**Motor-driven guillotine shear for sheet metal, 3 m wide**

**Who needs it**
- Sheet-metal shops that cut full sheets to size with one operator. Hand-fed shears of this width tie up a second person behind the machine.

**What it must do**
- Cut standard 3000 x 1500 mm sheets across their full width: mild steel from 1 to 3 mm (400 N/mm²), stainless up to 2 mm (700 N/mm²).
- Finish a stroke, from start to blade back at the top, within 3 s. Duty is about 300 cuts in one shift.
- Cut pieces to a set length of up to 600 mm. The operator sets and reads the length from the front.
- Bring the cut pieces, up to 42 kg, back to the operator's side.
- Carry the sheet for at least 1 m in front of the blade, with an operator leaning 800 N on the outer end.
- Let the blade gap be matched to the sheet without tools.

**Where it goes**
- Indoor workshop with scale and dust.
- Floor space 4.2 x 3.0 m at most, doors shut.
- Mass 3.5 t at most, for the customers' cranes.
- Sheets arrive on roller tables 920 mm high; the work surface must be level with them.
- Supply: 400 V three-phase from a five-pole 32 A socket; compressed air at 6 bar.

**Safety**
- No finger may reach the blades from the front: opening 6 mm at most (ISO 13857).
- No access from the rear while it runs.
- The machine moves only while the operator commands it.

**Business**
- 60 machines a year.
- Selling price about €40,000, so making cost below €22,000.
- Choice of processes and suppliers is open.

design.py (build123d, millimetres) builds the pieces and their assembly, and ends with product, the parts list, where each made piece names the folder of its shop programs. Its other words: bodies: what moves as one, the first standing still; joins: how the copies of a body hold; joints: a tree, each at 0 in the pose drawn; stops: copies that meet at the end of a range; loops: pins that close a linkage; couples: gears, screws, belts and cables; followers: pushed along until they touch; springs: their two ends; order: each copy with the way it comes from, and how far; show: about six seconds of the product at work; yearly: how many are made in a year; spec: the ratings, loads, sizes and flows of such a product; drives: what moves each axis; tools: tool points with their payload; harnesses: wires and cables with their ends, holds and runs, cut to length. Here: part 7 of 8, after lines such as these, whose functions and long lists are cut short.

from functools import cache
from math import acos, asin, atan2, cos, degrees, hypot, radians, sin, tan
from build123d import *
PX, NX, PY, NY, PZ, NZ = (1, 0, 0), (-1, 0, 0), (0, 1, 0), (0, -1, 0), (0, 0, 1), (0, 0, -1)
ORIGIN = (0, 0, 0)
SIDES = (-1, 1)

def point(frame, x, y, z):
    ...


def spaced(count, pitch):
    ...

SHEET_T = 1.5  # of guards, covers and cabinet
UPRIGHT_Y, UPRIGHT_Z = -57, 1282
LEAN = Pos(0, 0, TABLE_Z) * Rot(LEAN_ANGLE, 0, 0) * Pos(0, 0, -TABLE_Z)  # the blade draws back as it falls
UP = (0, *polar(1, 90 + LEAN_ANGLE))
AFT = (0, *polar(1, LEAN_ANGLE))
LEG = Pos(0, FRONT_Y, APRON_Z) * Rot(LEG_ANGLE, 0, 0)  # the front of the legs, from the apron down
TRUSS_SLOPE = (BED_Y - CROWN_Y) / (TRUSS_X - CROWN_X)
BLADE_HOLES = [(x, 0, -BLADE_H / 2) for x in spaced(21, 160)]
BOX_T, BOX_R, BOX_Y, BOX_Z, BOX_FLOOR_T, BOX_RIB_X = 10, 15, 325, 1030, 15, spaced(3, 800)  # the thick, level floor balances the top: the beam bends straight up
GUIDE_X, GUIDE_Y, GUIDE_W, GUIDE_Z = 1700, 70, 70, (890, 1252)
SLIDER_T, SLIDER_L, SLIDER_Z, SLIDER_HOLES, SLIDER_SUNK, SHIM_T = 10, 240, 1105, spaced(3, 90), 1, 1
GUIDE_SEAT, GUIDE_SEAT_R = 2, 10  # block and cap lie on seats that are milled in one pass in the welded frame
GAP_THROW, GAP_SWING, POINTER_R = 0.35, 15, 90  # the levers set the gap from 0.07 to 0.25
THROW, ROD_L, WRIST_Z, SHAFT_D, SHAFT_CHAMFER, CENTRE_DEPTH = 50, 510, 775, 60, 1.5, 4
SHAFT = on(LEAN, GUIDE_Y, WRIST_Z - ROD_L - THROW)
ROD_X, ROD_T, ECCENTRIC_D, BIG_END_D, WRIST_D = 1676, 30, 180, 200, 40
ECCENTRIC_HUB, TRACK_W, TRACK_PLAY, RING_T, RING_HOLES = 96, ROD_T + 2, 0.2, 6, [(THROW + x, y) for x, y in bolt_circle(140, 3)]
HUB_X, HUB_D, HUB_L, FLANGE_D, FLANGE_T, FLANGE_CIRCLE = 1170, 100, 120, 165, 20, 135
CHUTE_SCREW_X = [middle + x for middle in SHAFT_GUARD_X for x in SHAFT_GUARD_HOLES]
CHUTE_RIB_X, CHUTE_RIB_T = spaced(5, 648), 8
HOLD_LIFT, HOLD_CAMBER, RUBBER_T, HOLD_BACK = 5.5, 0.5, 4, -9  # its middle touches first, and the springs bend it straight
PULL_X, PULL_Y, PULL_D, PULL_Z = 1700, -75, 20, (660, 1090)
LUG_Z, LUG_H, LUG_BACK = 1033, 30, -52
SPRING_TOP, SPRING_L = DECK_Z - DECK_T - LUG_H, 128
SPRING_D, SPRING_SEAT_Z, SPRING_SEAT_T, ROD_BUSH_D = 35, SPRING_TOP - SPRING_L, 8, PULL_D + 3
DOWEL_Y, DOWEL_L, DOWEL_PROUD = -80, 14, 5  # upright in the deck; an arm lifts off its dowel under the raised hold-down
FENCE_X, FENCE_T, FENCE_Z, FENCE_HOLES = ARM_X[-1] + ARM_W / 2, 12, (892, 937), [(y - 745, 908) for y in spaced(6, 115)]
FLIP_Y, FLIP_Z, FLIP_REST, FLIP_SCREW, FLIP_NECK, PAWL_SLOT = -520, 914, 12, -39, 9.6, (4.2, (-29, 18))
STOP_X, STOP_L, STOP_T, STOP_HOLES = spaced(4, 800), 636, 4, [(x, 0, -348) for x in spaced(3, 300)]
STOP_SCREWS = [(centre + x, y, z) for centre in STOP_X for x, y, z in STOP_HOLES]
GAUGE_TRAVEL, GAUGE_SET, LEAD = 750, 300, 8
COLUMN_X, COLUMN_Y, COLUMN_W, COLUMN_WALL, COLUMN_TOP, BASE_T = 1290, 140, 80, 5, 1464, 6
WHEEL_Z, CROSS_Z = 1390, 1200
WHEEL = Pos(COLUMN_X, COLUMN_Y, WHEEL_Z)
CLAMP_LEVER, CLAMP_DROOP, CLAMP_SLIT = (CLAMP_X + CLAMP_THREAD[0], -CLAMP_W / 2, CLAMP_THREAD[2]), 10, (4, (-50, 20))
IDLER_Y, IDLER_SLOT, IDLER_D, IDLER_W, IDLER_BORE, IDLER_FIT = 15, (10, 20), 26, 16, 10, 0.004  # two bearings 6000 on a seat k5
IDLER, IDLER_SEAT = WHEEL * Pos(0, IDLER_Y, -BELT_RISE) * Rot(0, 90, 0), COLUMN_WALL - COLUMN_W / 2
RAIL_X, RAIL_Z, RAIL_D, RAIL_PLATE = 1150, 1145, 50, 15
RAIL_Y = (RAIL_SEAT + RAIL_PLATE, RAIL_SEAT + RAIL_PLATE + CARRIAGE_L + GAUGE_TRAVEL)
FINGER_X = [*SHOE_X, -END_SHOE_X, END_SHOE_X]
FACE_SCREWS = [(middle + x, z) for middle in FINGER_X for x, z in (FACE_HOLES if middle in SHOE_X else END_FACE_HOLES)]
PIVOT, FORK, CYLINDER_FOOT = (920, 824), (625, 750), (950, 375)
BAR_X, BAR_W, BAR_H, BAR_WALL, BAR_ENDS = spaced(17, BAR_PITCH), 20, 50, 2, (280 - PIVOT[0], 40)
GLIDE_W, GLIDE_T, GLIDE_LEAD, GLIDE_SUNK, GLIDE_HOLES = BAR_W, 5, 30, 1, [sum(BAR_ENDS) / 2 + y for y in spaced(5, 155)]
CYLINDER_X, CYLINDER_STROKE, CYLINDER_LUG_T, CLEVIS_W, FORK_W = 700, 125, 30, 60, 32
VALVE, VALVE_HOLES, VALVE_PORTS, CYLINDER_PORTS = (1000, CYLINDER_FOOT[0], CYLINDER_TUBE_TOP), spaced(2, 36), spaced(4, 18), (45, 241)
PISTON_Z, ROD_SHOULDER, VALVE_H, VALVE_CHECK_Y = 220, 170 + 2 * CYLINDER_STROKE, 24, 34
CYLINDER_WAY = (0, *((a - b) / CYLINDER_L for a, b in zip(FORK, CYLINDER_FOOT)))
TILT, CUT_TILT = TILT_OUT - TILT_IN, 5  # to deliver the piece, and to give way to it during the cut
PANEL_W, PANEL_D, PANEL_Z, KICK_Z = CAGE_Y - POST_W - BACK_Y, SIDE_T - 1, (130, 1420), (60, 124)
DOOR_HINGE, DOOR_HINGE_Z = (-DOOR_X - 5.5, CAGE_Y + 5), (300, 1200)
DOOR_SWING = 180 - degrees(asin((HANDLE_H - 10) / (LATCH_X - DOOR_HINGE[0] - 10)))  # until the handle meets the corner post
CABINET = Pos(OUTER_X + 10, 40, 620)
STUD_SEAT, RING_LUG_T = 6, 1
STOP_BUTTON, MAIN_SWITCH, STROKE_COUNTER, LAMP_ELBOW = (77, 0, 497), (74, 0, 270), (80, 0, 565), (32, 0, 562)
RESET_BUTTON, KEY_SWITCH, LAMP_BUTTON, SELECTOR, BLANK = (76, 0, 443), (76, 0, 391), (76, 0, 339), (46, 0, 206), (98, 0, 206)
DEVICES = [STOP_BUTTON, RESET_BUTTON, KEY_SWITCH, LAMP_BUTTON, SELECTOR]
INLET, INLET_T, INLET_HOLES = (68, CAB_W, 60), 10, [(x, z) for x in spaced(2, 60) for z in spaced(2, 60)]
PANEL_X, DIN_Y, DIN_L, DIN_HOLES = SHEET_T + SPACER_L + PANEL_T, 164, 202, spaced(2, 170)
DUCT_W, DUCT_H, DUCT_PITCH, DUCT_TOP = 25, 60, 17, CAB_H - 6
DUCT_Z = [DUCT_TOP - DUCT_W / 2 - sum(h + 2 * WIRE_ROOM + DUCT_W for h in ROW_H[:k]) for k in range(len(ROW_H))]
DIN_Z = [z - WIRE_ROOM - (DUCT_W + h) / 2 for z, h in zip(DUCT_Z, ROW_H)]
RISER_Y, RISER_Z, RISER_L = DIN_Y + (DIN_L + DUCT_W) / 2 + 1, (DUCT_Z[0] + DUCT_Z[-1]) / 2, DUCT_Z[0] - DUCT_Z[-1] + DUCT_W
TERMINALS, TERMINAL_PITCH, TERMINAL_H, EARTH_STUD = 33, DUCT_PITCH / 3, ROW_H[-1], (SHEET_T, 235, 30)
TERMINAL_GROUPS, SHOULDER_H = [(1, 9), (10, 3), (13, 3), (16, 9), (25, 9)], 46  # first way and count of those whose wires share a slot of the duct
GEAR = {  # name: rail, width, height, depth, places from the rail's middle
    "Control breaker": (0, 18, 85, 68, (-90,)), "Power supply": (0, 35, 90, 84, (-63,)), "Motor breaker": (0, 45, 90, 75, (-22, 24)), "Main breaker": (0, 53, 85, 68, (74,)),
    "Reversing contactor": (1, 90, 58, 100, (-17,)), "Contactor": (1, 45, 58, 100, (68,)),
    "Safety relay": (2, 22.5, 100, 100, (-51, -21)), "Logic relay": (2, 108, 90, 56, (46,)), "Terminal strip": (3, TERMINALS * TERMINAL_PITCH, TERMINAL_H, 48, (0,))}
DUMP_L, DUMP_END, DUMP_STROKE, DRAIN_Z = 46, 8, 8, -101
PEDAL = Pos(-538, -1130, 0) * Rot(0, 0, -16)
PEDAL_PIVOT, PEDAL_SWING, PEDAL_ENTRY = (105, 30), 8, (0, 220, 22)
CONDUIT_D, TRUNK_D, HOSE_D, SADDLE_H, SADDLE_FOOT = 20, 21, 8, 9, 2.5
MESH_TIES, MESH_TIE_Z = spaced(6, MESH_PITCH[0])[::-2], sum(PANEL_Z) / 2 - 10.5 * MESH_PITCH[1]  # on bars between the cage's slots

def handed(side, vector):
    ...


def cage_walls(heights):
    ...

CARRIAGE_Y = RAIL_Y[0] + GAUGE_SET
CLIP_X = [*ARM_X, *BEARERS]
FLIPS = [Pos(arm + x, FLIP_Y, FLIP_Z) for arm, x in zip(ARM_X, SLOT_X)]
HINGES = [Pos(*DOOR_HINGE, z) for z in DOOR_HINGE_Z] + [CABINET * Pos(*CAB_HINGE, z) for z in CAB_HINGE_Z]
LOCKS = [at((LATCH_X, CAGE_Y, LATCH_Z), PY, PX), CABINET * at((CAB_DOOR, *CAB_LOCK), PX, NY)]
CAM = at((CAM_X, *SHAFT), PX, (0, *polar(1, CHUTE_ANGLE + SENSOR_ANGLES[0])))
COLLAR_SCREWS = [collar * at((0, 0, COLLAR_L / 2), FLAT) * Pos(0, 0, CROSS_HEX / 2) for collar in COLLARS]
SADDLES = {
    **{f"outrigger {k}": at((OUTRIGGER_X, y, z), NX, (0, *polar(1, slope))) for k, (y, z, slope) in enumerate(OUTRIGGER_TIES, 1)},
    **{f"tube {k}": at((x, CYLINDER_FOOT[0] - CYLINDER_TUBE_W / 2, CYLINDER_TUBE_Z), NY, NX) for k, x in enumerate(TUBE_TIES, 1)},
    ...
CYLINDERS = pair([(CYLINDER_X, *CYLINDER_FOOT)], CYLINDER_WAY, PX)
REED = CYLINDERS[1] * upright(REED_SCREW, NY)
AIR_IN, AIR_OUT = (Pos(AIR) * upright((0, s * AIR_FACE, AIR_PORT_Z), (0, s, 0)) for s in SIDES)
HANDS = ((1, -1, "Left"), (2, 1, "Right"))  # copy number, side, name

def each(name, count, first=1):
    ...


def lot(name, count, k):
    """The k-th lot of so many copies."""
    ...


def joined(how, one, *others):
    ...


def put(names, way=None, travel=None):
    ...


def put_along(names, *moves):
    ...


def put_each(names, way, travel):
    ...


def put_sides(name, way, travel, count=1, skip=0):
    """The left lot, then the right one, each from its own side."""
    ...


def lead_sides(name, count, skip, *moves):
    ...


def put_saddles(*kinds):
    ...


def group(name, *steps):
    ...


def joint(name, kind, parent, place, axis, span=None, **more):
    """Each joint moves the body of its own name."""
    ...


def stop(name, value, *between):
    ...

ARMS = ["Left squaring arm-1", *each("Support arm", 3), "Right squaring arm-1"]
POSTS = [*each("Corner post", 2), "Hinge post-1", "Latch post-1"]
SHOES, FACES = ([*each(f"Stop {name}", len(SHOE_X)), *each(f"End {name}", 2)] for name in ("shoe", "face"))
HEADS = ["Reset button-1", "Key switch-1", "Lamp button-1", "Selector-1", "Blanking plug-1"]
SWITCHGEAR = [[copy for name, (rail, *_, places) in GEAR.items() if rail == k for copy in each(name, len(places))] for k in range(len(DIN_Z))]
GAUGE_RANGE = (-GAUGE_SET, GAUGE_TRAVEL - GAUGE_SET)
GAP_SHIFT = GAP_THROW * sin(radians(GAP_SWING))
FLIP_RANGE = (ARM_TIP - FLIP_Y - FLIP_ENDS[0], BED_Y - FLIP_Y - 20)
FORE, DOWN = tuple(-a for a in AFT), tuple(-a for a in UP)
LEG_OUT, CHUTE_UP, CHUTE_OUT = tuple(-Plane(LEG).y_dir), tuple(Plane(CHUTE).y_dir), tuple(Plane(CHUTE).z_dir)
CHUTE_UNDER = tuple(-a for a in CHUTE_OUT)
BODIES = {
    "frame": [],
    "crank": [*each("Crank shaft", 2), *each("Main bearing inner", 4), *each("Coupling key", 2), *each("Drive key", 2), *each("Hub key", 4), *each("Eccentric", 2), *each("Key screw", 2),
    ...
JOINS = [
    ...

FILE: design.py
    *joined("glue", "Cabinet-1", "Switch legend-1", "Selector legend-1"), *joined("glue", "Stroke counter-1", "Stroke display-1"), *joined("press", "Right side-1", "Cable entry-1"),
    *joined("snap", "Riser duct-1", "Riser lid-1"), *[[f"Duct lid-{k}", f"Wiring duct-{k}", "snap"] for k in range(1, len(DUCT_Z) + 1)],
    *[join for k, devices in enumerate(SWITCHGEAR, 1) for join in joined("snap", f"DIN rail-{k}", *devices)],
    *[join for k, post in enumerate(POSTS, 1) for join in joined("weld", post, f"Post foot-{k}") + joined("press", post, f"Post cap-{k}")],
    *[[f"Buffer-{k}", f"Stop plate-{k}", "glue"] for k in range(1, len(STOP_X) + 1)], *joined("glue", "Cage panel-2", *each("Edge trim", 2)),
    # Rivet nuts
    *joined("crimp", "Front tube-1", *each("Stop plate nut", len(STOP_SCREWS)), *each("Leg nut", 2)), *joined("crimp", "Chute tube-1", *each("Chute nut", 14)), *joined("crimp", "Guard tube-1", *each("Guard tube nut", 6)),
    *joined("crimp", "Hinge post-1", *lot("Cage nut", 5, 5)), *joined("crimp", "Latch post-1", *lot("Cage nut", 5, 6), *each("Latch post nut", 5)),
    *[join for k in (1, 2) for join in joined("crimp", f"Corner post-{k}", *lot("Cage nut", 5, k), *lot("Cage nut", 5, k + 2))],
    # Medium thread locker on the screws that turn with a shaft, or that each cut shakes, and on the guides' dowels
    *[[screw, seat, "glue"] for screw, seat in (("Cam screw-1", "Switch cam-1"), ("Wheel screw-1", "Wheel shaft-1"), ("Idler screw-1", "Idler pin-1"), ("Crown screw-1", "Crown boss-1"))],
    *joined("glue", "Bearing ring-1", *each("Bearing cover screw", 4)), *joined("glue", "Lock cam-1", "Inside handle-1"), *joined("glue", "Beam box-1", *each("Side guard screw", 6)),
    *joined("glue", "Beam plate-1", *each("Lifter screw", 4)), *joined("glue", "Beam box-1", *each("Column screw", 4)), *joined("glue", "Hold down plate-1", *each("Block screw", 4)),
    *[join for k, name in enumerate(SHOES, 1) for join in joined("glue", name, *lot("Face screw", 2, k))],
    *[join for k in (1, 2) for seat, screw, count, skip in (
        ("Eccentric", "Ring screw", 3, 0), ("Coupling hub", "Key screw", 1, 0), ("Coupling hub", "Flange screw", 6, 0),
        ("Gearmotor case", "Torque arm screw", 4, 0), ("Beam end", "Wrist screw", 1, 0), ("Beam end", "Rod shutter screw", 2, 0),
        ("Pulley", "Pulley screw", 1, 0), ("Shaft collar", "Collar screw", 1, 0),
        ("Bevel case", "Bevel screw", 4, 0), ("Rail pad", "Rail flange screw", 4, 0), ("Gauge rail", "Rail screw", 2, 0), ("Gauge rail", "Rail screw", 2, 2),
        ("End collar", "End collar screw", 1, 0), ("Carriage", "Lead nut screw", 1, 0), ("Carriage", "Gauge arm screw", 4, 0), ("Guide block", "Guide block screw", 4, 0), ("End guard", "End guard screw", 2, 0))
      for join in joined("glue", f"{seat}-{k}", *lot(screw, count, k + skip))],
    *[join for k, _, hand in HANDS for seat, screw, count in (
        ("side", "Housing screw", 6), ("side", "Guide dowel", 4), ("front jaw", "Slider screw", 3), ("cap", "Cap screw", 4), ("cap", "Jaw cover screw", 2))
      for join in joined("glue", f"{hand} {seat}-1", *lot(screw, count, k))],
]

JOINTS = [
    # The eccentrics go down behind the shaft: the rods' slant then presses the beam on its sliders, and spares the gibs.
    joint("crank", "hinge", "frame", (0, *SHAFT), NX),
    *[joint(f"{hand.lower()} guide", "slide", "frame", point(LEAN, s * GUIDE_X, GUIDE_Y, SLIDER_Z), AFT, (-GAP_SHIFT, GAP_SHIFT)) for _, s, hand in HANDS],
    joint("beam", "slide", "right guide", point(LEAN, GUIDE_X, GUIDE_Y, SLIDER_Z), UP, (-2 * THROW, 0)),  # it runs on both guides, and each lever shifts its own end
    joint("hold-down", "slide", "frame", (PULL_X, PULL_Y, LUG_Z), PZ, (-HOLD_LIFT, 0)),
    joint("gauge lock", "screw", "beam", point(WHEEL, *CLAMP_LEVER), NY, (0, 90), pitch=1),  # a quarter turn frees the shaft; nothing stops the lever there
    joint("handwheel", "hinge", "beam", point(WHEEL, *ORIGIN), PX, [360 * end / LEAD for end in GAUGE_RANGE], after={"gauge lock": 90}, holds_by=["Shaft clamp-1", "Wheel shaft-1"]),
    joint("cross shaft", "hinge", "beam", (RAIL_X, COLUMN_Y, CROSS_Z), PX),
    joint("gauge", "slide", "beam", (RAIL_X, CARRIAGE_Y, RAIL_Z), PY, GAUGE_RANGE),
    joint("support table", "hinge", "frame", (0, *PIVOT), PX, (0, TILT)),
    joint("cage door", "hinge", "frame", (*DOOR_HINGE, DOOR_HINGE_Z[0]), PZ, (0, DOOR_SWING), after={"cage lock": 90}),
    joint("cage lock", "hinge", "cage door", LOCKS[0].position, PY, (0, 90), holds_by=["Lock housing-1", "Lock cam-1"]),
    joint("cabinet door", "hinge", "frame", HINGES[2].position, PZ, (0, 180), after={"cabinet lock": 90}),
    joint("cabinet lock", "hinge", "cabinet door", LOCKS[1].position, PX, (0, 90), holds_by=["Lock housing-2", "Lock cam-2"]),
    joint("main switch", "hinge", "frame", point(CABINET, *MAIN_SWITCH), PY, (0, 90), holds_by=["Main switch plate-1", "Main switch knob-1"]),
    joint("stop button", "slide", "frame", point(CABINET, *STOP_BUTTON), PY, (0, 5), holds_by=["Stop collar-1", "Stop mushroom-1"]),
    joint("dump valve", "slide", "frame", point(AIR_IN, 0, 0, DUMP_L / 2), NY, (0, DUMP_STROKE), holds_by=["Dump valve body-1", "Dump valve sleeve-1"]),
    joint("pedal", "hinge", "frame", point(PEDAL, 0, *PEDAL_PIVOT), Plane(PEDAL).x_dir, (0, PEDAL_SWING), holds_by=["Pedal base-1", "Pedal tread-1"]),  # its own spring lifts it
]
STOPS = [
    stop("hold-down", -HOLD_LIFT, "Rubber strip-1", "Bed plate-1"),
    stop("gauge", GAUGE_RANGE[0], "Carriage-2", "Rail flange-2"), stop("gauge", GAUGE_RANGE[1], "Carriage-2", "Rail end-2"),
    stop("cage door", 0, "Cage door-1", "Keeper-1"), stop("cage door", DOOR_SWING, "Door handle-1", "Corner post-1"),
    stop("cabinet door", 0, "Door gasket-1", "Cabinet frame-1"), stop("cabinet door", 180, "Hinge moving leaf-3", "Hinge fixed leaf-3"),
    *[stop("dump valve", value, "Dump valve sleeve-1", "Dump valve body-1") for value in (0, DUMP_STROKE)],
]
LOOPS, SPRINGS = [], []
COUPLES = [{"follows": "cross shaft", "drive": "handwheel", "between": ["Pulley-1", "Pulley-2"], "belt": "Toothed belt-1"}]

for k, s, hand in HANDS:
    side, plate = hand.lower(), f"{hand} side-1"
    BODIES |= {
        f"{side} rod": [f"Pull rod-{k}", f"Big end bush-{k}", f"Small end bush-{k}", f"Grease nipple-{k}"],
        f"{side} guide": [f"Guide bar-{k}", *lot("Guide bush", 2, k)],
        f"{side} gap lever": [f"{name}-{k}" for name in ("Gap shaft", "Lever hub", "Pointer", "Lever pin", "Ball handle", "Wing screw")],
        f"{side} screw": [f"Lead screw-{k}", f"Bevel output-{k}", f"End collar-{k}", f"End collar screw-{k}"],
        f"{side} idler": [f"Idler outer-{k}"],
        f"{side} cylinder": [f"Cylinder barrel-{k}", f"Foot pin-{k}", f"Foot pin clip-{k}"],
        f"{side} piston": [f"Cylinder rod-{k}", f"Fork pin-{k}", f"Fork pin clip-{k}"],
    }
    JOINS += [
        *joined("weld", plate, "Bed plate-1", "Deck-1", "Apron-1", "Table floor-1", "Front tube-1", f"Rod lug-{k}", *lot("Foot", 2, k), *lot("Bearing web", 2, k), *lot("Stay", 3, k)),
        *joined("weld", f"{hand} bearing plate-1", "Base tube-1", "Chute tube-1", f"Torque pin-{k}", *lot("Bearing web", 2, k)),
        *joined("press", f"Crank shaft-{k}", f"Main bearing inner-{k}", f"Main bearing inner-{k + 2}"),
        *joined("press", f"Pull rod-{k}", f"Big end bush-{k}", f"Small end bush-{k}"),
        *joined("press", plate, *lot("Guide dowel", 4, k), *lot("Outrigger dowel", 2, k)), *joined("press", f"Coupling hub-{k}", *lot("Flange dowel", 2, k)),
        *joined("press", f"Guide block-{k}", f"Journal bush-{2 * k - 1}"), *joined("press", f"{hand} cap-1", f"Journal bush-{2 * k}", f"Limit pin-{k}"),
        *joined("press", f"Guide bar-{k}", *lot("Guide bush", 2, k)),
        *joined("glue", f"Slider-{k}", *lot("Felt wiper", 2, k)), *joined("glue", f"Gib-{k}", *lot("Felt wiper", 2, k + 2)),
        *joined("press", f"Carriage-{k}", f"Rail wiper-{k}", f"Rail wiper-{k + 2}"),
        *joined("weld", f"Torque arm-{k}", f"Torque boss-{k}"), *joined("press", f"Torque boss-{k}", f"Torque bush-{k}"),
        *joined("weld", f"Beam end-{k}", "Beam plate-1", "Beam box-1", "Beam floor-1", f"{hand} front jaw-1", f"{hand} rear jaw-1"),
        *joined("weld", f"Cheek-{k}", f"{hand} front jaw-1", f"{hand} rear jaw-1"),
        *joined("weld", f"Lever hub-{k}", f"Pointer-{k}"), *joined("press", f"Lever pin-{k}", f"Lever hub-{k}", f"Gap shaft-{k}"),
        *joined("weld", f"Hold down block-{k}", f"Block collar-{k}"), *joined("press", f"Rod pin-{k}", f"Hold down block-{k}", f"Hold down rod-{k}"),
        *joined("press", f"Rod lug-{k}", f"Rod bush-{k}"), *joined("press", f"Rod boss-{k}", f"Rod bush-{k + 2}"),
        *joined("weld", f"Inner table plate-{k}", *lot("Plate peg", 2, k)), *joined("rests", "Deck-1", f"Inner table plate-{k}"),
        *joined("press", "Column-1", f"Column bush-{k}"), *joined("press", f"Rail end-{k}", f"Screw bush-{k}"),
        *joined("press", f"Carriage-{k}", f"Carriage bush-{k}", f"Carriage bush-{k + 2}"), *joined("press", f"Pivot plug-{k}", f"Pivot bush-{k}"),
    ]
    JOINTS += [
        joint(f"{side} rod", "hinge", "crank", point(LEAN, s * ROD_X, GUIDE_Y, WRIST_Z - ROD_L), PX),
        joint(f"{side} gap lever", "hinge", "frame", point(LEAN, s * GUIDE_X, GUIDE_Y, UPRIGHT_Z), UP, (-GAP_SWING, GAP_SWING), holds_by=[f"Wing screw-{k}", f"{hand} cap-1"]),
        joint(f"{side} screw", "hinge", "beam", (s * RAIL_X, RAIL_Y[1], CROSS_Z), NY),
        joint(f"{side} idler", "hinge", "beam", point(IDLER, 0, 0, s * IDLER_W / 4), PX),
        joint(f"{side} cylinder", "hinge", "frame", (s * CYLINDER_X, *CYLINDER_FOOT), PX),
        joint(f"{side} piston", "slide", f"{side} cylinder", (s * CYLINDER_X, *FORK), CYLINDER_WAY, (-CYLINDER_STROKE, 0)),
    ]
    STOPS += [stop(f"{side} gap lever", way * GAP_SWING, f"Pointer-{k}", f"Limit pin-{k}") for way in SIDES]
    LOOPS += [
        {"between": [f"{side} rod", "beam"], "at": point(LEAN, s * ROD_X, GUIDE_Y, WRIST_Z), "axis": PX},
        {"between": [f"{side} guide", f"{side} gap lever"], "at": point(LEAN, s * (GUIDE_X + GAP_THROW), GUIDE_Y, SLIDER_Z), "axis": UP, "type": "slot", "along": PX},
        {"between": [f"{side} piston", "support table"], "at": (s * CYLINDER_X, *FORK), "axis": PX},
    ]
    COUPLES.append({"follows": f"{side} screw", "drive": "cross shaft", "ratio": 1, "between": [f"Bevel output-{k}", f"Bevel input-{k}"], "unit": True})
    SPRINGS.append({"copy": f"Hold down spring-{k}", "from": ["frame", (s * PULL_X, PULL_Y, SPRING_TOP)], "to": ["hold-down", (s * PULL_X, PULL_Y, SPRING_SEAT_Z)]})
BODIES["right cylinder"] += ["Table sensor-1", "Table sensor screw-1"]
# Both lead screws drive the gauge
COUPLES.append({"follows": "gauge", "drive": "right screw", "ratio": LEAD / 360, "between": ["Lead nut-2", "Lead screw-2"], "unit": True})

for k, (arm, flip) in enumerate(zip(ARMS, FLIPS), 1):
    BODIES |= {f"front stop {k}": [f"Stop block-{k}", f"Pawl pin-{k}", f"Stop screw-{k}"], f"pawl {k}": [f"Stop pawl-{k}"]}
    JOINS += joined("glue", arm, f"Scale-{k}") + joined("press", f"Stop block-{k}", f"Pawl pin-{k}")
    JOINTS += [joint(f"front stop {k}", "slide", "frame", flip.position, PY, FLIP_RANGE, holds_by=[f"Stop screw-{k}", arm]),
               joint(f"pawl {k}", "hinge", f"front stop {k}", flip.position, PX, (-FLIP_REST, 0))]
    STOPS += [stop(f"front stop {k}", FLIP_RANGE[0], f"Stop block-{k}", f"End cap-{k}"), stop(f"front stop {k}", FLIP_RANGE[1], f"Stop pawl-{k}", "Bed plate-1"),
              stop(f"pawl {k}", 0, f"Stop pawl-{k}", arm)]

FRAME_STEPS = [
    put("Bed plate-1"), put("Deck-1", NY, 50), put(each("Table rib", 4), NZ, 400), put(each("Rod boss", 2), NZ, 350), put("Crown strut-1", NY, 400),
    *put_sides("Crown tie", tuple(-Vector(1, TRUSS_SLOPE).normalized()), 1750), put("Crown boss-1", NY, 100), put("Apron-1", NY, 100), put("Table floor-1", NZ, 150),
    put("Left side-1", NX, 50), put("Front tube-1", NY, 200), put("Right side-1", PX, 50),
    put(each("Foot", 4), NZ, 30), put(each("Rod lug", 2), NY, 60), *put_sides("Stay", NX, 50, 3), *put_sides("Bearing web", NX, 50, 2), put("Earth stud-5", NX, 30),
    *[put(f"{hand} bearing plate-1", handed(s, NX), 50) for _, s, hand in HANDS],
    put("Base tube-1", PY, 520), *put_sides("Torque pin", NX, 50), put(each("Chute rib", len(CHUTE_RIB_X)), PY, 500), put("Chute tube-1", CHUTE_UP, 350),
    put([*each("Stop plate nut", len(STOP_SCREWS)), *each("Leg nut", 2)], LEG_OUT, 25), put(each("Chute nut", 6), CHUTE_UP, 20), put(each("Chute nut", 8, 7), CHUTE_UNDER, 20),
    put("Type plate-1", PX, 10), put("Edge grommet-1", CHUTE_UP, 60), *put_saddles("chute"),
    put(each("Levelling nut", 4), PZ, 50), put(each("Levelling screw", 4), PZ, 80), put("Crown screw-1", NY, 90),
    put(each("Rod bush", 2), PZ, 50), put(lot("Rod bush", 2, 2), PZ, 60), put(each("Arm dowel", 5), PZ, 50),
    put("Blade-1", PY, 400), put(lot("Blade washer", len(BLADE_HOLES), 1), PY, 60), put(lot("Blade screw", len(BLADE_HOLES), 1), PY, 60),
]

DRIVE_STEPS = [put_along("Bearing ring-1", (PX, 20), (PY, 60), (PZ, 1200))]
for k, s, hand in HANDS:
    inward, outward = handed(s, NX), handed(s, PX)
    DRIVE_STEPS += [
        group(f"{hand} rod", put(f"Pull rod-{k}"), put([f"Big end bush-{k}", f"Small end bush-{k}"], outward, 50), put(f"Grease nipple-{k}", AFT, 20), put(f"Eccentric-{k}", inward, 60),
              put(f"Locating ring-{k}", outward, 20), put(lot("Ring screw", len(RING_HOLES), k), outward, 30)),
        put_along(f"@{hand} rod", (outward, 3), (PY, 60), (PZ, 1300)),
        group(f"{hand} shaft", put(f"Crank shaft-{k}"), put(f"Hub key-{2 * k - 1}", (AFT, FORE)[s < 0], 20), put(f"Hub key-{2 * k}", (FORE, AFT)[s < 0], 20),
              put(f"Bearing spacer-{k}", outward, 60), put([f"Main bearing outer-{k}", f"Main bearing inner-{k}"], outward, 40)),
        put(f"@{hand} shaft", outward, 650), put(f"Bearing housing-{k}", outward, 120), put(lot("Housing screw", 6, k), outward, 100),
        put(f"Bearing spacer-{k + 2}", inward, 450), put([f"Main bearing outer-{k + 2}", f"Main bearing inner-{k + 2}"], inward, 440),
        *[put("Bearing cover-1", inward, 420), put(each("Bearing cover screw", 4), inward, 65)] * (s > 0),
        put(f"Shaft sleeve-{k}", inward, 420), put(f"Drive key-{k}", UP, 20),
        group(f"{hand} torque arm", put(f"Torque arm-{k}"), put(f"Torque boss-{k}", outward, 50), put(f"Torque bush-{k}", outward, 80)),
        group(f"{hand} gearmotor", put([f"Gearmotor case-{k}", f"Gearmotor shaft-{k}"]), put(f"@{hand} torque arm", outward, 50), put(lot("Torque arm screw", 4, k), outward, 70)),
        put(f"@{hand} gearmotor", inward, 390), put(f"Coupling key-{k}", UP, 20),
    ]
DRIVE_STEPS += [
    put("Coupling hub-1", PX, HUB_L + 20),
    group("cam hub", put("Coupling hub-2"), put("Switch cam-1", PX, 40), put("Cam screw-1", tuple(-Plane(CAM).x_dir), 25)), put("@cam hub", NX, HUB_L + 20),
    put(each("Key screw", 2), UP, 30),
    group("torque tube", put("Torque tube-1"), *put_sides("Tube flange", PX, 30)), put("@torque tube", PY, 900), put(each("Fitting ring", 2), PY, 900),
    *put_sides("Flange dowel", NX, 50, 2), *put_sides("Flange screw", NX, 50, 6),
    group("sensors", put("Sensor bracket-1"), put(each("Crank sensor", 2), NX, 40), put(each("Sensor nut", 2), NX, 50), put(lot("Sensor nut", 2, 2), PX, 30)),
    put("@sensors", CHUTE_UP, 150), put(each("Sensor screw", 2), CHUTE_UNDER, 20),
]

BEAM_STEPS = [
    group("beam box", put("Beam box-1"), put(each("Lifting boss", 2), NZ, 220), put(each("Beam rib", len(BOX_RIB_X)), NY, 320), put("Beam floor-1", NZ, 100), put(each("Rail pad", 2), PY, 20)),
    group("beam", put("Beam plate-1"), put("@beam box", PY, 50), *put_sides("Beam end", PX, 50),
          *[put([f"{hand} front jaw-1", f"{hand} rear jaw-1"], handed(s, PX), 50) for _, s, hand in HANDS], *put_sides("Cheek", PX, 50),
          put("Blade-2", FORE, 50), put(lot("Blade washer", len(BLADE_HOLES), 2), FORE, 60), put(lot("Blade screw", len(BLADE_HOLES), 2), FORE, 60),
          put(each("Lifter", 2), FORE, 30), put(each("Lifter screw", 4), FORE, 50),
          *put_sides("Slider shim", PX, 60), *put_sides("Slider", PX, 60), put(each("Slider screw", 6), AFT, 30),
          *[put([f"Bevel case-{k}", f"Bevel input-{k}", f"Bevel output-{k}"], NZ, 250) for k in (1, 2)], put(each("Bevel screw", 8), PZ, 30),
          put(each("Shaft collar", 2), NZ, 250), put("Pulley-1", NZ, 250), put("Cross shaft-1", NX, 3050), put("Pulley screw-1", NZ, 200),
          *[put_along(f"Collar screw-{k}", (Plane(place).z_dir, 15), (NZ, 200)) for k, place in enumerate(COLLAR_SCREWS, 1)],
          *put_sides("Gib", PX, 60), put(each("Gib screw", 6), AFT, 40), put(each("Gib nut", 6), AFT, 20),
          put([*each("Felt wiper", 4), *lot("Grease nipple", 2, 3)], AFT, 35), put(lot("Felt wiper", 4, 2), FORE, 35)),
    put("@beam", UP, 620),
    *[step for k, s, hand in HANDS for step in (
        group(f"{hand} guide block", put(f"Guide block-{k}"), put(f"Journal bush-{2 * k - 1}", UP, 30)),
        group(f"{hand} guide bar", put(f"Guide bar-{k}"), put(f"Guide bush-{2 * k - 1}", DOWN, 60), put(f"Guide bush-{2 * k}", UP, 60)),
        group(f"{hand} guide cap", put(f"{hand} cap-1"), put(f"Journal bush-{2 * k}", DOWN, 30)),
        put_along(f"@{hand} guide block", (handed(s, NX), GUIDE_SEAT + 1), (UP, 500)), put(lot("Guide block screw", 4, k), handed(s, PX), 60),
        put(f"@{hand} guide bar", UP, 420), put(f"Gap shaft-{k}", UP, 460), put(f"@{hand} guide cap", UP, 80))],
    *put_sides("Cap screw", PX, 60, 4), *put_sides("Wrist pin", NX, 100), put(each("Wrist screw", 2), DOWN, 50),
    *put_sides("Guide dowel", PX, 50, 4), *put_sides("Grease nipple", NX, 40, skip=2), put(each("Limit pin", 2), UP, 30),
    *lead_sides("Thrust nut", 1, 0, (NX, 20), (NZ, 100), (PY, 350)), *lead_sides("Thrust screw", 1, 0, (NX, 56), (PY, 30), (NZ, 100), (PY, 350)),
    *lead_sides("Rod shutter", 1, 0, (DOWN, 10), (NX, 25), (PY, 900)), put(each("Rod shutter screw", 4), DOWN, 20),
    put(["Left jaw cover-1", "Right jaw cover-1"], FORE, 80), put(each("Jaw cover screw", 4), DOWN, 20),
    *[step for k, _, hand in HANDS for step in (
        group(f"{hand} lever", put(f"Lever hub-{k}"), put(f"Pointer-{k}", FORE, 20), put(f"Wing screw-{k}", UP, 30), put(f"Ball handle-{k}", FORE, 30)),
        put(f"@{hand} lever", UP, 50))],
    *put_sides("Lever pin", PX, 50),
]

TABLE_STEPS = [
    *lead_sides("End guard", 1, 0, (NX, 45), (NY, 500)), *put_sides("End guard screw", PX, 60, 2),
    put_along(ARMS, (PZ, DOWEL_PROUD + 0.5), (NY, 450)), put(each("Arm screw", 5), PZ, 50),
    put(each("Scale", 5), PZ, 10), *[put(f"{hand} fence-1", PZ, 60) for _, _, hand in HANDS], *put_sides("Fence screw", PX, 35, len(FENCE_HOLES)),
    put(each("Squaring nut", 4), PZ, 40), *put_sides("Squaring screw", PX, 110, 2), *put_sides("Draw screw", PX, 140),
    *[step for k in range(1, 6) for step in (
        group(f"flip stop {k}", put(f"Stop block-{k}"), put(f"Stop pawl-{k}", PZ, 30), put(f"Pawl pin-{k}", PX, 15), put(f"Stop screw-{k}", PZ, 25)),
        put(f"@flip stop {k}", NY, 650))],
    put(each("End cap", 5), NY, 20), put(each("End cap screw", 10), NY, 50),
    *[step for k in (1, 2) for step in (
        group(f"outer plate {k}", put(f"Outer table plate-{k}"), put(lot("Plate bearer", 2, k), NZ, 50), put(lot("Plate screw", 4, k), PZ, 20)), put(f"@outer plate {k}", PZ, 60),
        group(f"inner plate {k}", put(f"Inner table plate-{k}"), put(lot("Plate peg", 2, k), NZ, 50)), put(f"@inner plate {k}", PZ, 60))],
    put(each("Clip", len(CLIP_X)), NZ, 30), put(each("Clip screw", len(CLIP_X)), NZ, 40),
    group("hold-down", put("Hold down plate-1"), put(["Hold down foot-1", *each("Lift lug", 2)], PY, 30), put("Stay-7", NY, 30), put("Hood-1", NY, 130),
          *put_sides("Hood end", PX, 20), put("Hood screw-1", NY, 20), put("Rubber strip-1", NZ, 20), put("Cut line lamp-1", PY, 40), put("Lamp gland-1", PZ, 20),
          put_along("Lamp nut-1", (NZ, 15), (PY, 40)), put("Sight strip-1", PZ, 20), put(each("Sight strip screw", 4), PZ, 20)),
    *[group(f"{hand} block", put(f"Hold down block-{k}"), put(f"Block collar-{k}", NZ, 20)) for k, _, hand in HANDS],
    put_along("@hold-down", (PZ, 15), (NY, 1150)), *[put(f"@{hand} block", NY, 100) for _, _, hand in HANDS], put(each("Block screw", 4), NY, 80),
    put(each("Hold down rod", 2), NZ, 440), *put_sides("Rod pin", PX, 70),
    put(each("Hold down spring", 2), NZ, 200), put(each("Spring seat", 2), NZ, 70), put(each("Spring nut", 2), NZ, 70),
    *[put_along(f"Chute wall-{k}", (CHUTE_UP, -190), (NY, 750)) for k in (1, 2)], put_along(["Left leg cover-1", "Right leg cover-1"], (LEG_OUT, 60), (NY, 100)),
    put(each("Leg screw", 2), LEG_OUT, 20),
    put(each("Shaft guard", 2), PY, 850), put(each("Shaft guard screw", len(CHUTE_SCREW_X)), CHUTE_UNDER, 20),
    *[put_along(f"{hand} chute-1", (CHUTE_OUT, 135), (CHUTE_UP, 860), (PY, 600)) for _, _, hand in HANDS], put(each("Chute screw", len(CHUTE_SCREW_X)), CHUTE_UP, 20),
    *[step for k, s, _ in HANDS for step in (
        put(lot("Cover screw", 3, k)[:2], handed(s, NX), 25), put_along(f"Cover screw-{3 * k}", (handed(s, NX), 25), (NZ, 80), (NY, 1150)))],
    put(each("Stop plate", 4), LEG_OUT, 30), put(each("Stop plate washer", 12), LEG_OUT, 50), put(each("Stop plate screw", 12), LEG_OUT, 50),
    put(each("Buffer", 4), Plane(LEG).z_dir, 100),
]

GAUGE_STEPS = [
    group("idler", put("Idler pin-1"), *[put([f"Idler inner-{k}", f"Idler outer-{k}"], PX, 30) for k in (1, 2)], put("Idler clip-1", PZ, 25)),
    group("column", put("Column-1"), put("Column base-1", NZ, 20), put("@idler", PZ, 190), put("Idler washer-1", NX, 30), put("Idler screw-1", NX, 40),
          *[put_along(f"Column bush-{k}", (handed(s, NX), 10), (PZ, 100)) for k, s, _ in HANDS],
          put(each("Pulley spacer", 2), PZ, 100), put("Pulley-2", PZ, 110), put("Wheel shaft-1", PX, 100), put("Pulley screw-2", PZ, 80),
          put("Shaft clamp-1", PX, 140), put(each("Clamp screw", 2), PX, 40), put("Clamp lever-1", NY, 60), put(["Counter case-1", "Counter display-1", "Counter sleeve-1"], PX, 130),
          put("Sleeve screw-1", PZ, 60), put("Wheel key-1", PZ, 15), put("Handwheel-1", PX, 50), put("Wheel washer-1", PX, 30), put("Wheel screw-1", PX, 40)),
    put("@column", PZ, 30), put(each("Column screw", 4), PZ, 30),
    {"put": ["Toothed belt-1"], "in_place": "threaded"},  # it is endless, and is hung on its upper pulley before the wheel shaft goes in
    put("Column cover-1", PZ, 70), put("Column cover screw-1", NY, 20), put_along(each("Gear cover", 2), (NZ, 30), (PY, 400)), put(each("Gear cover screw", 8), NZ, 30),
    *[step for k, _, hand in HANDS for step in (
        group(f"{hand} carriage", put(f"Carriage-{k}"), put(f"Carriage bush-{k}", NY, 40), put([f"Carriage bush-{k + 2}", f"Lead nut-{k}"], PY, 60), put(f"Lead nut screw-{k}", PZ, 20),
              put(f"Rail wiper-{k}", NY, 20), put(f"Rail wiper-{k + 2}", PY, 20), put(f"Grease nipple-{k + 6}", PZ, 20)),
        group(f"{hand} rail", put(f"Gauge rail-{k}"), put(f"Rail flange-{k}", NY, 20), put(lot("Rail screw", 2, k), NY, 50), put(f"@{hand} carriage", PY, 680)),
        put(f"@{hand} rail", PY, 50), put(f"Shutter-{k}", PZ, 100), put(lot("Rail flange screw", 4, k), PY, 40), put(f"Lead screw-{k}", PY, 1150),
        group(f"{hand} rail end", put(f"Rail end-{k}"), put(f"Screw bush-{k}", NY, 25)), put(f"@{hand} rail end", PY, 30), put(lot("Rail screw", 2, k + 2), PY, 50),
        put(f"End collar-{k}", PY, 30), put(f"End collar screw-{k}", PZ, 30))],
    group("stop bar", put("Stop tube-1"), put(each("Stop finger", len(FINGER_X)), NZ, 20), put(SHOES, NY, 20), put(each("Gauge arm", 2), PY, 20),
          put(FACES, NY, 20), put(each("Face screw", len(FACE_SCREWS)), NY, 20)),
    put_along("@stop bar", (NZ, 100), (PY, 1050)), *put_sides("Gauge arm screw", NX, 40, 4),
]

SUPPORT_STEPS = [
    group("support table", put("Pivot tube-1"), *put_sides("Pivot plug", PX, 20), put(each("Support bar", len(BAR_X)), PZ, 20),
          put(each("Fork lug", 2), NZ, 20), *put_sides("Pivot bush", PX, 30), put(each("Bar ramp", len(BAR_X)), NY, 60), put(each("Bar plug", len(BAR_X)), PY, 20),
          put(each("Glide strip", len(BAR_X)), PZ, 20), put(each("Glide screw", len(BAR_X) * len(GLIDE_HOLES)), PZ, 20)),
    group("support", put("Cylinder tube-1"), put(each("Cylinder lug", 2), PZ, 20), *put_sides("Outrigger", PX, 20),
          *[put([f"Cylinder barrel-{k}", f"Cylinder rod-{k}"], CYLINDER_WAY, 100) for k in (1, 2)], put("@support table", PZ, 150),
          put(each("Pivot shims", 2), PZ, 120), *put_sides("Pivot pin", PX, 60), *put_sides("Pivot screw", PX, 25, 2),
          *put_sides("Foot pin", NX, 80), *put_sides("Fork pin", NX, 50), put([*each("Foot pin clip", 2), *each("Fork pin clip", 2)], PY, 30),
          put_along("Table sensor-1", (CYLINDER_WAY, 95), (Plane(REED).z_dir, 30)), put("Table sensor screw-1", Plane(REED).z_dir, 30),
          put("Valve-1", PZ, 20), put(each("Valve screw", 2), PZ, 40), *put_saddles("outrigger", "tube", "feed", "hose")),
    put("@support", PY, 1250), put_along(each("Outrigger packer", 2), (PY, 200), (PZ, 1000)),
    *[step for name, count in (("Outrigger dowel", 2), ("Outrigger washer", 4), ("Outrigger screw", 4)) for step in lead_sides(name, count, 0, (NX, 40), (PY, 200), (PZ, 1000))],
    *lead_sides("Guard pillar", 3, 0, (NX, 45), (PY, 300)), put_along(each("Rod guard", 2), (PY, 480), (PZ, 1250)), *put_sides("Rod guard screw", NX, 20, 3),
]

CAGE_STEPS = [
    put(each("Side guard", 2), PZ, 100), put(each("Side guard screw", 6), PZ, 20),
    *put_sides("Cage panel", PX, 60), *put_sides("Kick rail", PX, 60), *lead_sides("Cage screw", 5, 0, (PY, 20), (NX, 80), (PZ, 1500)),
    group("top guard", put("Top guard-1"), put("Guard tube-1", PY, 50), put(each("Guard tube nut", 6), PZ, 20)),
    put("@top guard", PZ, 350), put(each("Guard bracket", 2), PZ, 160), put(each("Bracket washer", 2), NY, 20), put(each("Bracket screw", 8), NY, 20),
    *put_each(each("Bracket nut", 8), PY, 20), put_along("Edge trim-1", (PZ, 7), (PX, 20)), put_along("Edge trim-2", (NZ, 7), (PX, 20)),
    *[group(f"post {k}", put(POSTS[k - 1]), put(f"Post foot-{k}", NZ, 20), put(lot("Cage nut", 5, k), NY, 20), put(lot("Cage nut", 5, k + 2), handed(s, NX), 20)) for k, s, _ in HANDS],
    *[group(f"post {k + 2}", put(POSTS[k + 1]), put(f"Post foot-{k + 2}", NZ, 20), put(lot("Cage nut", 5, k + 4), handed(s, PX), 20)) for k, s, _ in HANDS],
    put("@post 1", PY, 150), put("@post 2", PY, 150), *lead_sides("Cage screw", 5, 2, (NY, 20), (NX, 80), (PZ, 1500)),
    put([*lot("Cage panel", 2, 2), *lot("Kick rail", 2, 2)], PY, 60), *lead_sides("Cage screw", 5, 4, (NX, 20), (NY, 80), (PZ, 1500)),
    group("hinge post", put("@post 3"), put(each("Hinge fixed leaf", 2), PY, 20)),
    group("latch post", put("@post 4"), put("Keeper-1", NX, 20), put(each("Latch post nut", 2), NX, 20), put(each("Latch post nut", 3, 3), NY, 20),
          put("Door switch-1", NX, 20), put(each("Door switch screw", 2), NX, 45), *put_saddles("post")),
    put("@hinge post", PY, 150), put("@latch post", PY, 150), *lead_sides("Cage screw", 5, 6, (PX, 20), (NY, 80), (PZ, 1500)), put(each("Post cap", 4), PZ, 25),
]

CABINET_STEPS = [
    group("cabinet", put("Cabinet-1"), put(each("Cabinet spacer", 4), NX, 20), put(lot("Cabinet spacer", 4, 2), PX, 150), put("Cabinet frame-1", PX, 20),
          put(lot("Hinge fixed leaf", 2, 2), PY, 20), put(["Earth stud-1", "Earth stud-4"], PX, 150), put_along("Earth stud-2", (PZ, 25), (PX, 100))),
    put("@cabinet", PX, 50), put_along("Mounting plate-1", (PX, 20), (NZ, 10), (PX, 130)), put(each("Cabinet screw", 4), PX, 180), put("Cable entry-1", PX, 180),
    put(HEADS, NY, 30), put(["Stop collar-1", "Stop mushroom-1"], NY, 30), put(["Main switch plate-1", "Main switch knob-1"], NY, 30),
    *[put_along(name, (PY, 20), (PX, 150)) for name in (*each("Contact block", 5), "Lock nut-3", "Main switch body-1")],
    put("Lamp plug-1", NY, 50), put_along("Lamp nut-2", (PY, 20), (PX, 150)),
    put(["Switch legend-1", "Selector legend-1", "Stroke counter-1", "Stroke display-1"], NY, 50), put(each("Counter screw", 2), NY, 20),
    put_along(each("Counter nut", 2), (PY, 25), (PX, 100)),
    put("Conduit gland-1", NZ, 15), put_along("Gland nut-1", (PZ, 20), (PY, 15), (PX, 100)), put("Mains inlet-1", PY, 20), put(each("Inlet screw", 4), NY, 20),
    put("Lead gland-1", NZ, 15), put_along("Lead gland nut-1", (PZ, 20), (PX, 100)),
    put_along("Riser duct-1", (PX, 20), (NY, 15), (NZ, 10), (PX, 130)), put_along(each("Wiring duct", 4), (PX, 20), (NZ, 10), (PX, 130)),
    put(each("DIN rail", 4), PX, 150), put(each("Panel screw", 18), PX, 150),
    put([name for devices in SWITCHGEAR for name in devices], PX, 150),
    put(["Regulator body-1", "Regulator knob-1", "Filter bowl-1", "Drain tap-1"], NY, 100), put(each("Regulator screw", 2), PX, 60),
    put("Pressure gauge-1", PX, 20), put(["Dump valve body-1", "Dump valve sleeve-1"], NY, 20), put("Air nipple-1", NY, 20),
    put("Air tee-1", PY, 20), put_along("Pressure switch-1", (PZ, 15), (PX, 150)), put("Hose fitting-1", PY, 20),
    group("foot switch", put(["Pedal base-1", "Pedal hood-1", "Pedal tread-1"]), put("Conduit gland-2", Plane(PEDAL).y_dir, 20)), put("@foot switch", PZ, 100),
    put(["Earth nut-1", "Earth nut-4"], PX, 150), put_along("Earth nut-2", (PZ, 25), (PX, 100)), put_along("Earth nut-5", (NX, 30), (PY, 60), (NZ, 90), (PY, 300), (PZ, 1100)),
    put_along(each("Duct lid", 4), (PX, 20), (NZ, 10), (PX, 80)), put_along("Riser lid-1", (PX, 50), (NY, 6), (NZ, 10), (PX, 50)),
]

DOOR_STEPS = [
    group("cabinet door", put("Cabinet door-1"), put(lot("Hinge moving leaf", 2, 2), PY, 20), put(["Door frame-1", "Earth stud-3"], NX, 30),
          put(["Door gasket-1", "Earth nut-3"], NX, 30), put("Lock housing-2", PX, 30), put("Lock nut-2", NX, 30), put("Lock cam-2", NX, 40),
          put(each("Blanking plug", 2, 2), PX, 30), put(each("Lock nut", 2, 4), NX, 30)),
    put_along("@cabinet door", (PZ, 36), (PY, 16), (PX, 60)),
    group("cage door", put("Cage door-1"), put(each("Hinge moving leaf", 2), PY, 20), put("Lock housing-1", PY, 30), put("Lock nut-1", NY, 30), put("Lock cam-1", NY, 40), put("Inside handle-1", NY, 30),
          put("Door handle-1", PY, 20), put(each("Handle screw", 2), NY, 30), put("Switch target-1", NY, 30), put(each("Target screw", 2), PY, 20)),
    put_along("@cage door", (PZ, 36), (PY, 100)), put(each("Hinge clip", 4), PY, 20),
    *put_each(["Left roof-1", "Right roof-1"], PZ, 80), put(each("Roof screw", 14), PZ, 30), put(each("Roof screw", 3, 15), PX, 30),
    put(each("Roof nut", 8), NZ, 20), put(each("Roof nut", 3, 9), NX, 20),
]


# ---------------------------------------------------------------- wiring and air
#
# 400 V, 3 phases, 13 A: inlet, main switch, main breaker 16 A, the contactor, the reversing contactor, one motor breaker and one cable 6 x 1.5 to each gearmotor (3 kW, 6.4 A).
# Each spring brake's rectifier is fed from its motor's terminals. Its DC side (180 V, 0.3 A) comes back on two cores, and runs through a make contact of the contactor
# and one of the reversing contactor in series: either of them cuts off both coils, and the brakes hold the beam within 0.02 s.
# 230 V, 1 A: control breaker and power supply.
# 24 V, which the power supply limits to 2.5 A. Its 0 V is earthed by one link, and only the plus side is switched, so that an earth fault shorts the supply
# and stops the machine (EN 60204-1). Safety relay 1 reads the stop button and the door switch (4 x 0.34) on two channels; it feeds safety relay 2,
# which reads the foot switch on two channels (5 x 0.75 in its conduit): only while that is held down does it feed the contactor, the outputs for the reversing contactor
# and both outputs for the valve (3 x 0.75), which without them centres and locks the table.
# Neither relay closes unless both contactors have opened.
# The logic relay reads both safety relays, the key switch (setting), the selector (single, repeat, or back out of a jam), both motor breakers, and on 2 x 0.34 each:
# both crank sensors, the table sensor and the pressure switch. As the cut begins it lowers the table to its sensor, and when the cut is made, fully.
# It works the reversing contactor, the valve and the stroke counter. The lamp button feeds the cut line lamp (2 x 0.75).
# Earth: from the inlet to the cabinet's stud and the terminals; on to both motors and the foot switch, and by leads of their own to the frame and the cabinet's door.
# Air, 6 bar: plug, dump valve, filter regulator, tee with the pressure switch, hose 8 to the valve, its check valves, two hoses 8 to each cylinder.

def end(copy, by, frame, place, out, across=None, **more):
    def way(vector):
        return list(Vector(point(frame, *vector)) - frame.position)
    return {"on": copy, "by": by, "at": list(point(frame, *place)), "out": way(out), **({"row": way(across)} if across else {}), **more}


def middle_of_ways(first, count):
    return spaced(TERMINALS, TERMINAL_PITCH)[first - 1] + (count - 1) * TERMINAL_PITCH / 2


def terminals(first, count):
    """So many ways on the field side of the terminal strip; the cables get their ferrules once they are drawn in."""
    y = DIN_Y + middle_of_ways(first, count)
    return end("Terminal strip-1", "ferrule", CABINET, (PANEL_X + 22, y, DIN_Z[3] - TERMINAL_H / 2), NZ, PY, pitch=TERMINAL_PITCH, fitted_in_place=True)


def ties(d, *names, aside=0, **more):
    return {name: {"tie": f"Tie saddle-{list(SADDLES).index(name) + 1}", "at": list(point(SADDLES[name], 0, aside, SADDLE_H + d / 2)),
                   "along": list(Plane(SADDLES[name]).x_dir), **more} for name in names}


def mesh_tie(panel, x, d):
    place = cage_walls(PANEL_Z)[panel - 1]
    return {"tie": f"Cage panel-{panel}", "at": [*point(place, x, 0, SHEET_T + d / 2)[:2], MESH_TIE_Z], "along": list(-Plane(place).x_dir)}


def cable(kind, start, first, finish, cores, **more):
    return {"kind": kind, "from": start, "to": finish, **more,
            "cores": [[net, str(first + k), str(1 + k), colour, amps] for k, (net, colour, amps) in enumerate(cores)]}


def hose(start, finish):
    return {"kind": "blue PU hose 8x6", "d": HOSE_D, "from": start, "to": finish}


def motor_cores(k):
    return [(f"U{k}", "brown", 6.4), (f"V{k}", "black", 6.4), (f"W{k}", "grey", 6.4), ("PE", "green-yellow", 0), (f"BRAKE{k}A", "red", 0.3), (f"BRAKE{k}C", "white", 0.3)]


def sensor_cable(first, finish, signal):
    return cable("2x0.34 grey cable", "terminals", first, finish, [("+24V", "brown", 0.01), (signal, "blue", 0.01)])


def cylinder_hose(k, port, *way):
    holds = ties(HOSE_D, *[name for name in way if isinstance(name, str)], aside=(port - 0.5) * (HOSE_D + 0.4))
    return {"name": f"Cylinder {k} {('cap', 'rod')[port]} side", "after": "@foot switch", "holds": holds, "runs": [["valve", *way, "port"]], "cables": [hose("valve", "port")],
            "ends": {"valve": end("Valve-1", "fitting", Pos(VALVE), (VALVE_PORTS[2 * port + k - 1], VALVE_CHECK_Y + 16, VALVE_H / 2), PY),
                     "port": end(f"Cylinder barrel-{k}", "fitting", CYLINDERS[k - 1], (0, 54, CYLINDER_PORTS[port]), PY)}}

# The cabinet's nets, each a chain of terminals: ^ is the upper row of a device, _ its lower row, a number a way of the terminal strip.
# Ways: 1 foot switch, 6 pressure switch, 8 and 10 crank sensors, 12 table sensor, 14 door switch, 18 valve, 21 and 27 motors with their brakes, 33 earth.
MAINS, BRANCH, MOTOR, LIVE, NEUTRAL, CONTROL = "4 mm2 black", "2.5 mm2 black", "1.5 mm2 black", "1.5 mm2 red", "1.5 mm2 blue", "0.5 mm2 blue"
EARTH, BOND = "4 mm2 green-yellow", "1.5 mm2 green-yellow"
TAGS = {"Main breaker": "B", "Motor breaker": "Q", "Control breaker": "F", "Power supply": "G", "Contactor": "K", "Reversing contactor": "R", "Safety relay": "A", "Logic relay": "D"}
NETS = [
    *[net for k, phase in enumerate("UVW") for net in (
        (f"L{k + 1}", MAINS, 14, "inlet", "isolator in"), (f"1L{k + 1}", MAINS, 14, "isolator out", "B1^"), (f"2L{k + 1}", MAINS, 12.8, "B1_", "K1^"),
        (f"3L{k + 1}", MAINS, 12.8, "K1_", "R1_"), (f"4L{k + 1}", BRANCH, 6.4, "Q1_", "R1^", "Q2_"),
        (f"{phase}1", MOTOR, 6.4, "Q1^", 21 + k), (f"{phase}2", MOTOR, 6.4, "Q2^", 27 + k))],
    *[(f"BRAKE{k}{leg}", MOTOR, 0.3, *chain) for k, way in ((1, 25), (2, 31)) for leg, *chain in (("A", way, "K1_"), ("B", "K1^", "R1^"), ("C", "R1_", way + 1))],
    ("N", "4 mm2 blue", 1, "inlet", "F1^"), ("2L1", BRANCH, 1, "B1_", "F1^"),
    ("PE", EARTH, 0, "earth", "inlet", "earth way"), ("PE", BOND, 0, "G1^", 5, 30, 24, 33), ("0V>PE", BOND, 0, "G1_", 33),
    ("5L1", LIVE, 1, "G1^", "F1_"), ("N1", NEUTRAL, 1, "G1^", "F1_"),
    ("+24V", CONTROL, 2, "key", "light", "A1^", "Q1^", "K1_", "G1_", "D1^", "D1_", 12, 6, 10, 8, "selector"),
    ("0V", CONTROL, 2, "lamp", "counter", "A1^", "A2^", "G1_", "K1^", "R1^", "D1^", 20),
    ("LAMP", CONTROL, 1.25, "light", "lamp"), ("SAFE", CONTROL, 0.7, "A1^", "A2^", "D1^"), ("GO", CONTROL, 0.55, "K1_", "A2^", "D1^", "D1_"),
    *[(net, CONTROL, 0.2, *chain) for net, *chain in (
        ("S11", "A1_", 14), ("DOOR1", 15, "stop"), ("S12", "stop", "A1_"), ("S21", "A1_", 16), ("DOOR2", 17, "stop"), ("S22", "stop", "A1_"),
        ("P11", "A2_", 1), ("P12", 2, "A2_"), ("P21", "A2_", 3), ("P22", 4, "A2_"),
        ("CHECK", "K1^", "R1^"), ("OPEN", "R1_", "A2^", "reset"), ("S34", "reset", "A1^"), ("READY1", "Q1_", "Q2_"), ("READY", "Q2^", "D1^"),
        ("AIR", 7, "D1^"), ("TOP", 9, "D1^"), ("DROP", 11, "D1^"), ("DOWN", 13, "D1^"),
        ("SET", "key", "D1^"), ("REPEAT", "selector", "D1^"), ("BACK", "selector", "D1^"),
        ("RUN", "D1_", "R1_"), ("REVERSE", "D1_", "R1_"), ("LOWER", "D1_", 18), ("RAISE", "D1_", 19), ("COUNT", "D1_", "counter"))],
]


def cabinet_harness():
    """Single wires with ferrules: up the riser, along the four ducts, and on as a loom beside the buttons."""
    x, lead, loom = PANEL_X + 45, 22, (118, 32)
    pins, wires, ends, holds, runs = {}, [], {}, {}, []

    def terminal(net, name):
        if isinstance(name, int):
            return next(f"X{k}.{name - first + 1}" for k, (first, count) in enumerate(TERMINAL_GROUPS, 1) if name < first + count)
        nets = pins.setdefault(name, {})
        return f"{name}.{nets.setdefault(net, len(nets) + 1)}"

    def place(*local):
        return list(point(CABINET, *local))

    def fork(name, local, along):
        holds[name] = {"at": place(*local), "along": list(along)}
        return name

    def ferrules(name, copy, local, out, across, pitch=5):
        ends[name] = end(copy, "ferrule", CABINET, local, out, across, pitch=pitch)
        return name

    def lay(start, *via, **more):
        runs.append({"via": [start, 0, *via], "dressed": True, **more})

    for net, size, amps, *chain in NETS:
        wires += [[net, terminal(net, a), terminal(net, b), size, amps] for a, b in zip(chain, chain[1:])]
    rows = [[] for _ in DUCT_Z]
    for name, tag in TAGS.items():
        rail, w, h, depth, places = GEAR[name]
        for k, aside in enumerate(places, 1):
            if w > 2 * DUCT_PITCH:  # its wires are gathered in front of a slot
                aside = DUCT_PITCH * round(aside / DUCT_PITCH)
            for label, side, number in ((f"{tag}{k}^", 1, rail), (f"{tag}{k}_", -1, rail + 1)):
                height = min(0.65 * depth + 2, x - PANEL_X) if number else 26
                rows[number].append((aside, label, f"{name}-{k}", PANEL_X + height, DIN_Z[rail] + side * h / 2, side, min(7, w / len(pins[label]))))
    rows[-1] += [(middle_of_ways(*ways), f"X{k}", "Terminal strip-1", PANEL_X + 34, DIN_Z[3] + TERMINAL_H / 2, 1, TERMINAL_PITCH) for k, ways in enumerate(TERMINAL_GROUPS, 1)]

    ferrules("inlet", "Mains inlet-1", INLET, NY, PX, 8)
    ends["earth"] = end("Earth stud-1", "ring M6", CABINET * Pos(EARTH_STUD), (STUD_SEAT, 0, 0), PZ, PX)
    risers = [fork(f"riser {k}", (x, RISER_Y, z - lead), PZ) for k, z in enumerate(DUCT_Z[1:], 2)]
    lay("inlet", place(60, 265, 90), risers[-1])
    lay("inlet", place(60, 240, 64), place(SHEET_T + 8, EARTH_STUD[1], 66), "earth")
    ends["earth way"] = terminals(TERMINALS, 1)
    lay("inlet", place(PANEL_X + 22, 254, 54), "earth way")
    for upper, lower in zip(risers, risers[1:]):
        lay(lower, upper, **{"in": "Riser duct-1"})
    last = []
    for k, (z, taps, before) in enumerate(zip(DUCT_Z, rows, risers[:1] + risers), 1):
        for aside, label, copy, depth, face, side, pitch in sorted(taps, reverse=True):
            slot = round(aside / DUCT_PITCH)
            y, name = DIN_Y + DUCT_PITCH * slot, f"duct {k} slot {slot + 6}"
            if before in risers:
                lay(before, place(x, RISER_Y, z), before := fork(name, (x, y + lead, z), NY))
            elif name != before and (k > 2 or aside != min(taps)[0]):
                lay(before, before := fork(name, (x, y + lead, z), NY), **{"in": f"Wiring duct-{k}"})
            lay(before, place(depth, y, z), ferrules(label, copy, (depth, DIN_Y + aside, face), (0, 0, side), PY, pitch))
        last.append(before)
    for name, start, z, slot, slot_z in (("isolator out", last[2], 288, -4, DUCT_Z[2] - 12), ("isolator in", last[3], 252, -5, DUCT_Z[3] + 12)):
        lay(start, place(50, DIN_Y + slot * DUCT_PITCH, slot_z), ferrules(name, "Main switch body-1", (58, SHEET_T + 55, z), PY, PZ, 9))
    lay(last[3], *[place(SELECTOR[0] - 8, DIN_Y - 5 * DUCT_PITCH, z) for z in (DUCT_Z[3], SELECTOR[2])],
        ferrules("selector", "Contact block-5", (SELECTOR[0], SHEET_T + 44, SELECTOR[2]), PY, PX))
    for name in ("inlet", "isolator in", "isolator out", "selector"):
        ends[name]["after"] = "Riser duct-1"  # before the switchgear is clipped on beside them
    before, way = last[2], [place(x, 55, DUCT_Z[2]), place(loom[0], 55, DUCT_Z[2]), place(loom[0], 55, 290), place(*loom, 290)]
    for k, name in ((4, "light"), (3, "key"), (2, "reset"), (1, "stop")):
        face, _, z = DEVICES[k - 1]
        lay(before, *way, fork(f"loom {name}", (*loom, z - lead), PZ), cover="ties")
        before, way = f"loom {name}", []
        lay(before, place(*loom, z), ferrules(name, f"Contact block-{k}", (face + 15, loom[1], z), PX, PZ, 7))
    face, _, z = STROKE_COUNTER
    lay(before, place(*loom, z), ferrules("counter", "Stroke counter-1", (face + 22.5, loom[1], z), PX, PZ))
    lay(before, place(loom[0], 54, z - 30), place(LAMP_ELBOW[0], 54, z), ferrules("lamp", "Lamp plug-1", (LAMP_ELBOW[0], 8, LAMP_ELBOW[2]), PY, PX))
    return {"name": "Cabinet", "after": "@foot switch", "ends": ends, "holds": holds, "runs": runs, "wires": wires}


FLOOR = CONDUIT_D / 2
CONDUIT = [[1840, 40, 480], [1876, -235, 220], [1922, -490, 55],
           *[[x, y, FLOOR] for x, y in ((1945, -730), (1805, -905), (1465, -1000), (1045, -995), (855, -920), (510, -640), (300, -570), (60, -570), (-195, -640), (-380, -755))]]
HARNESSES = [
    {"name": "Machine", "after": "@foot switch",
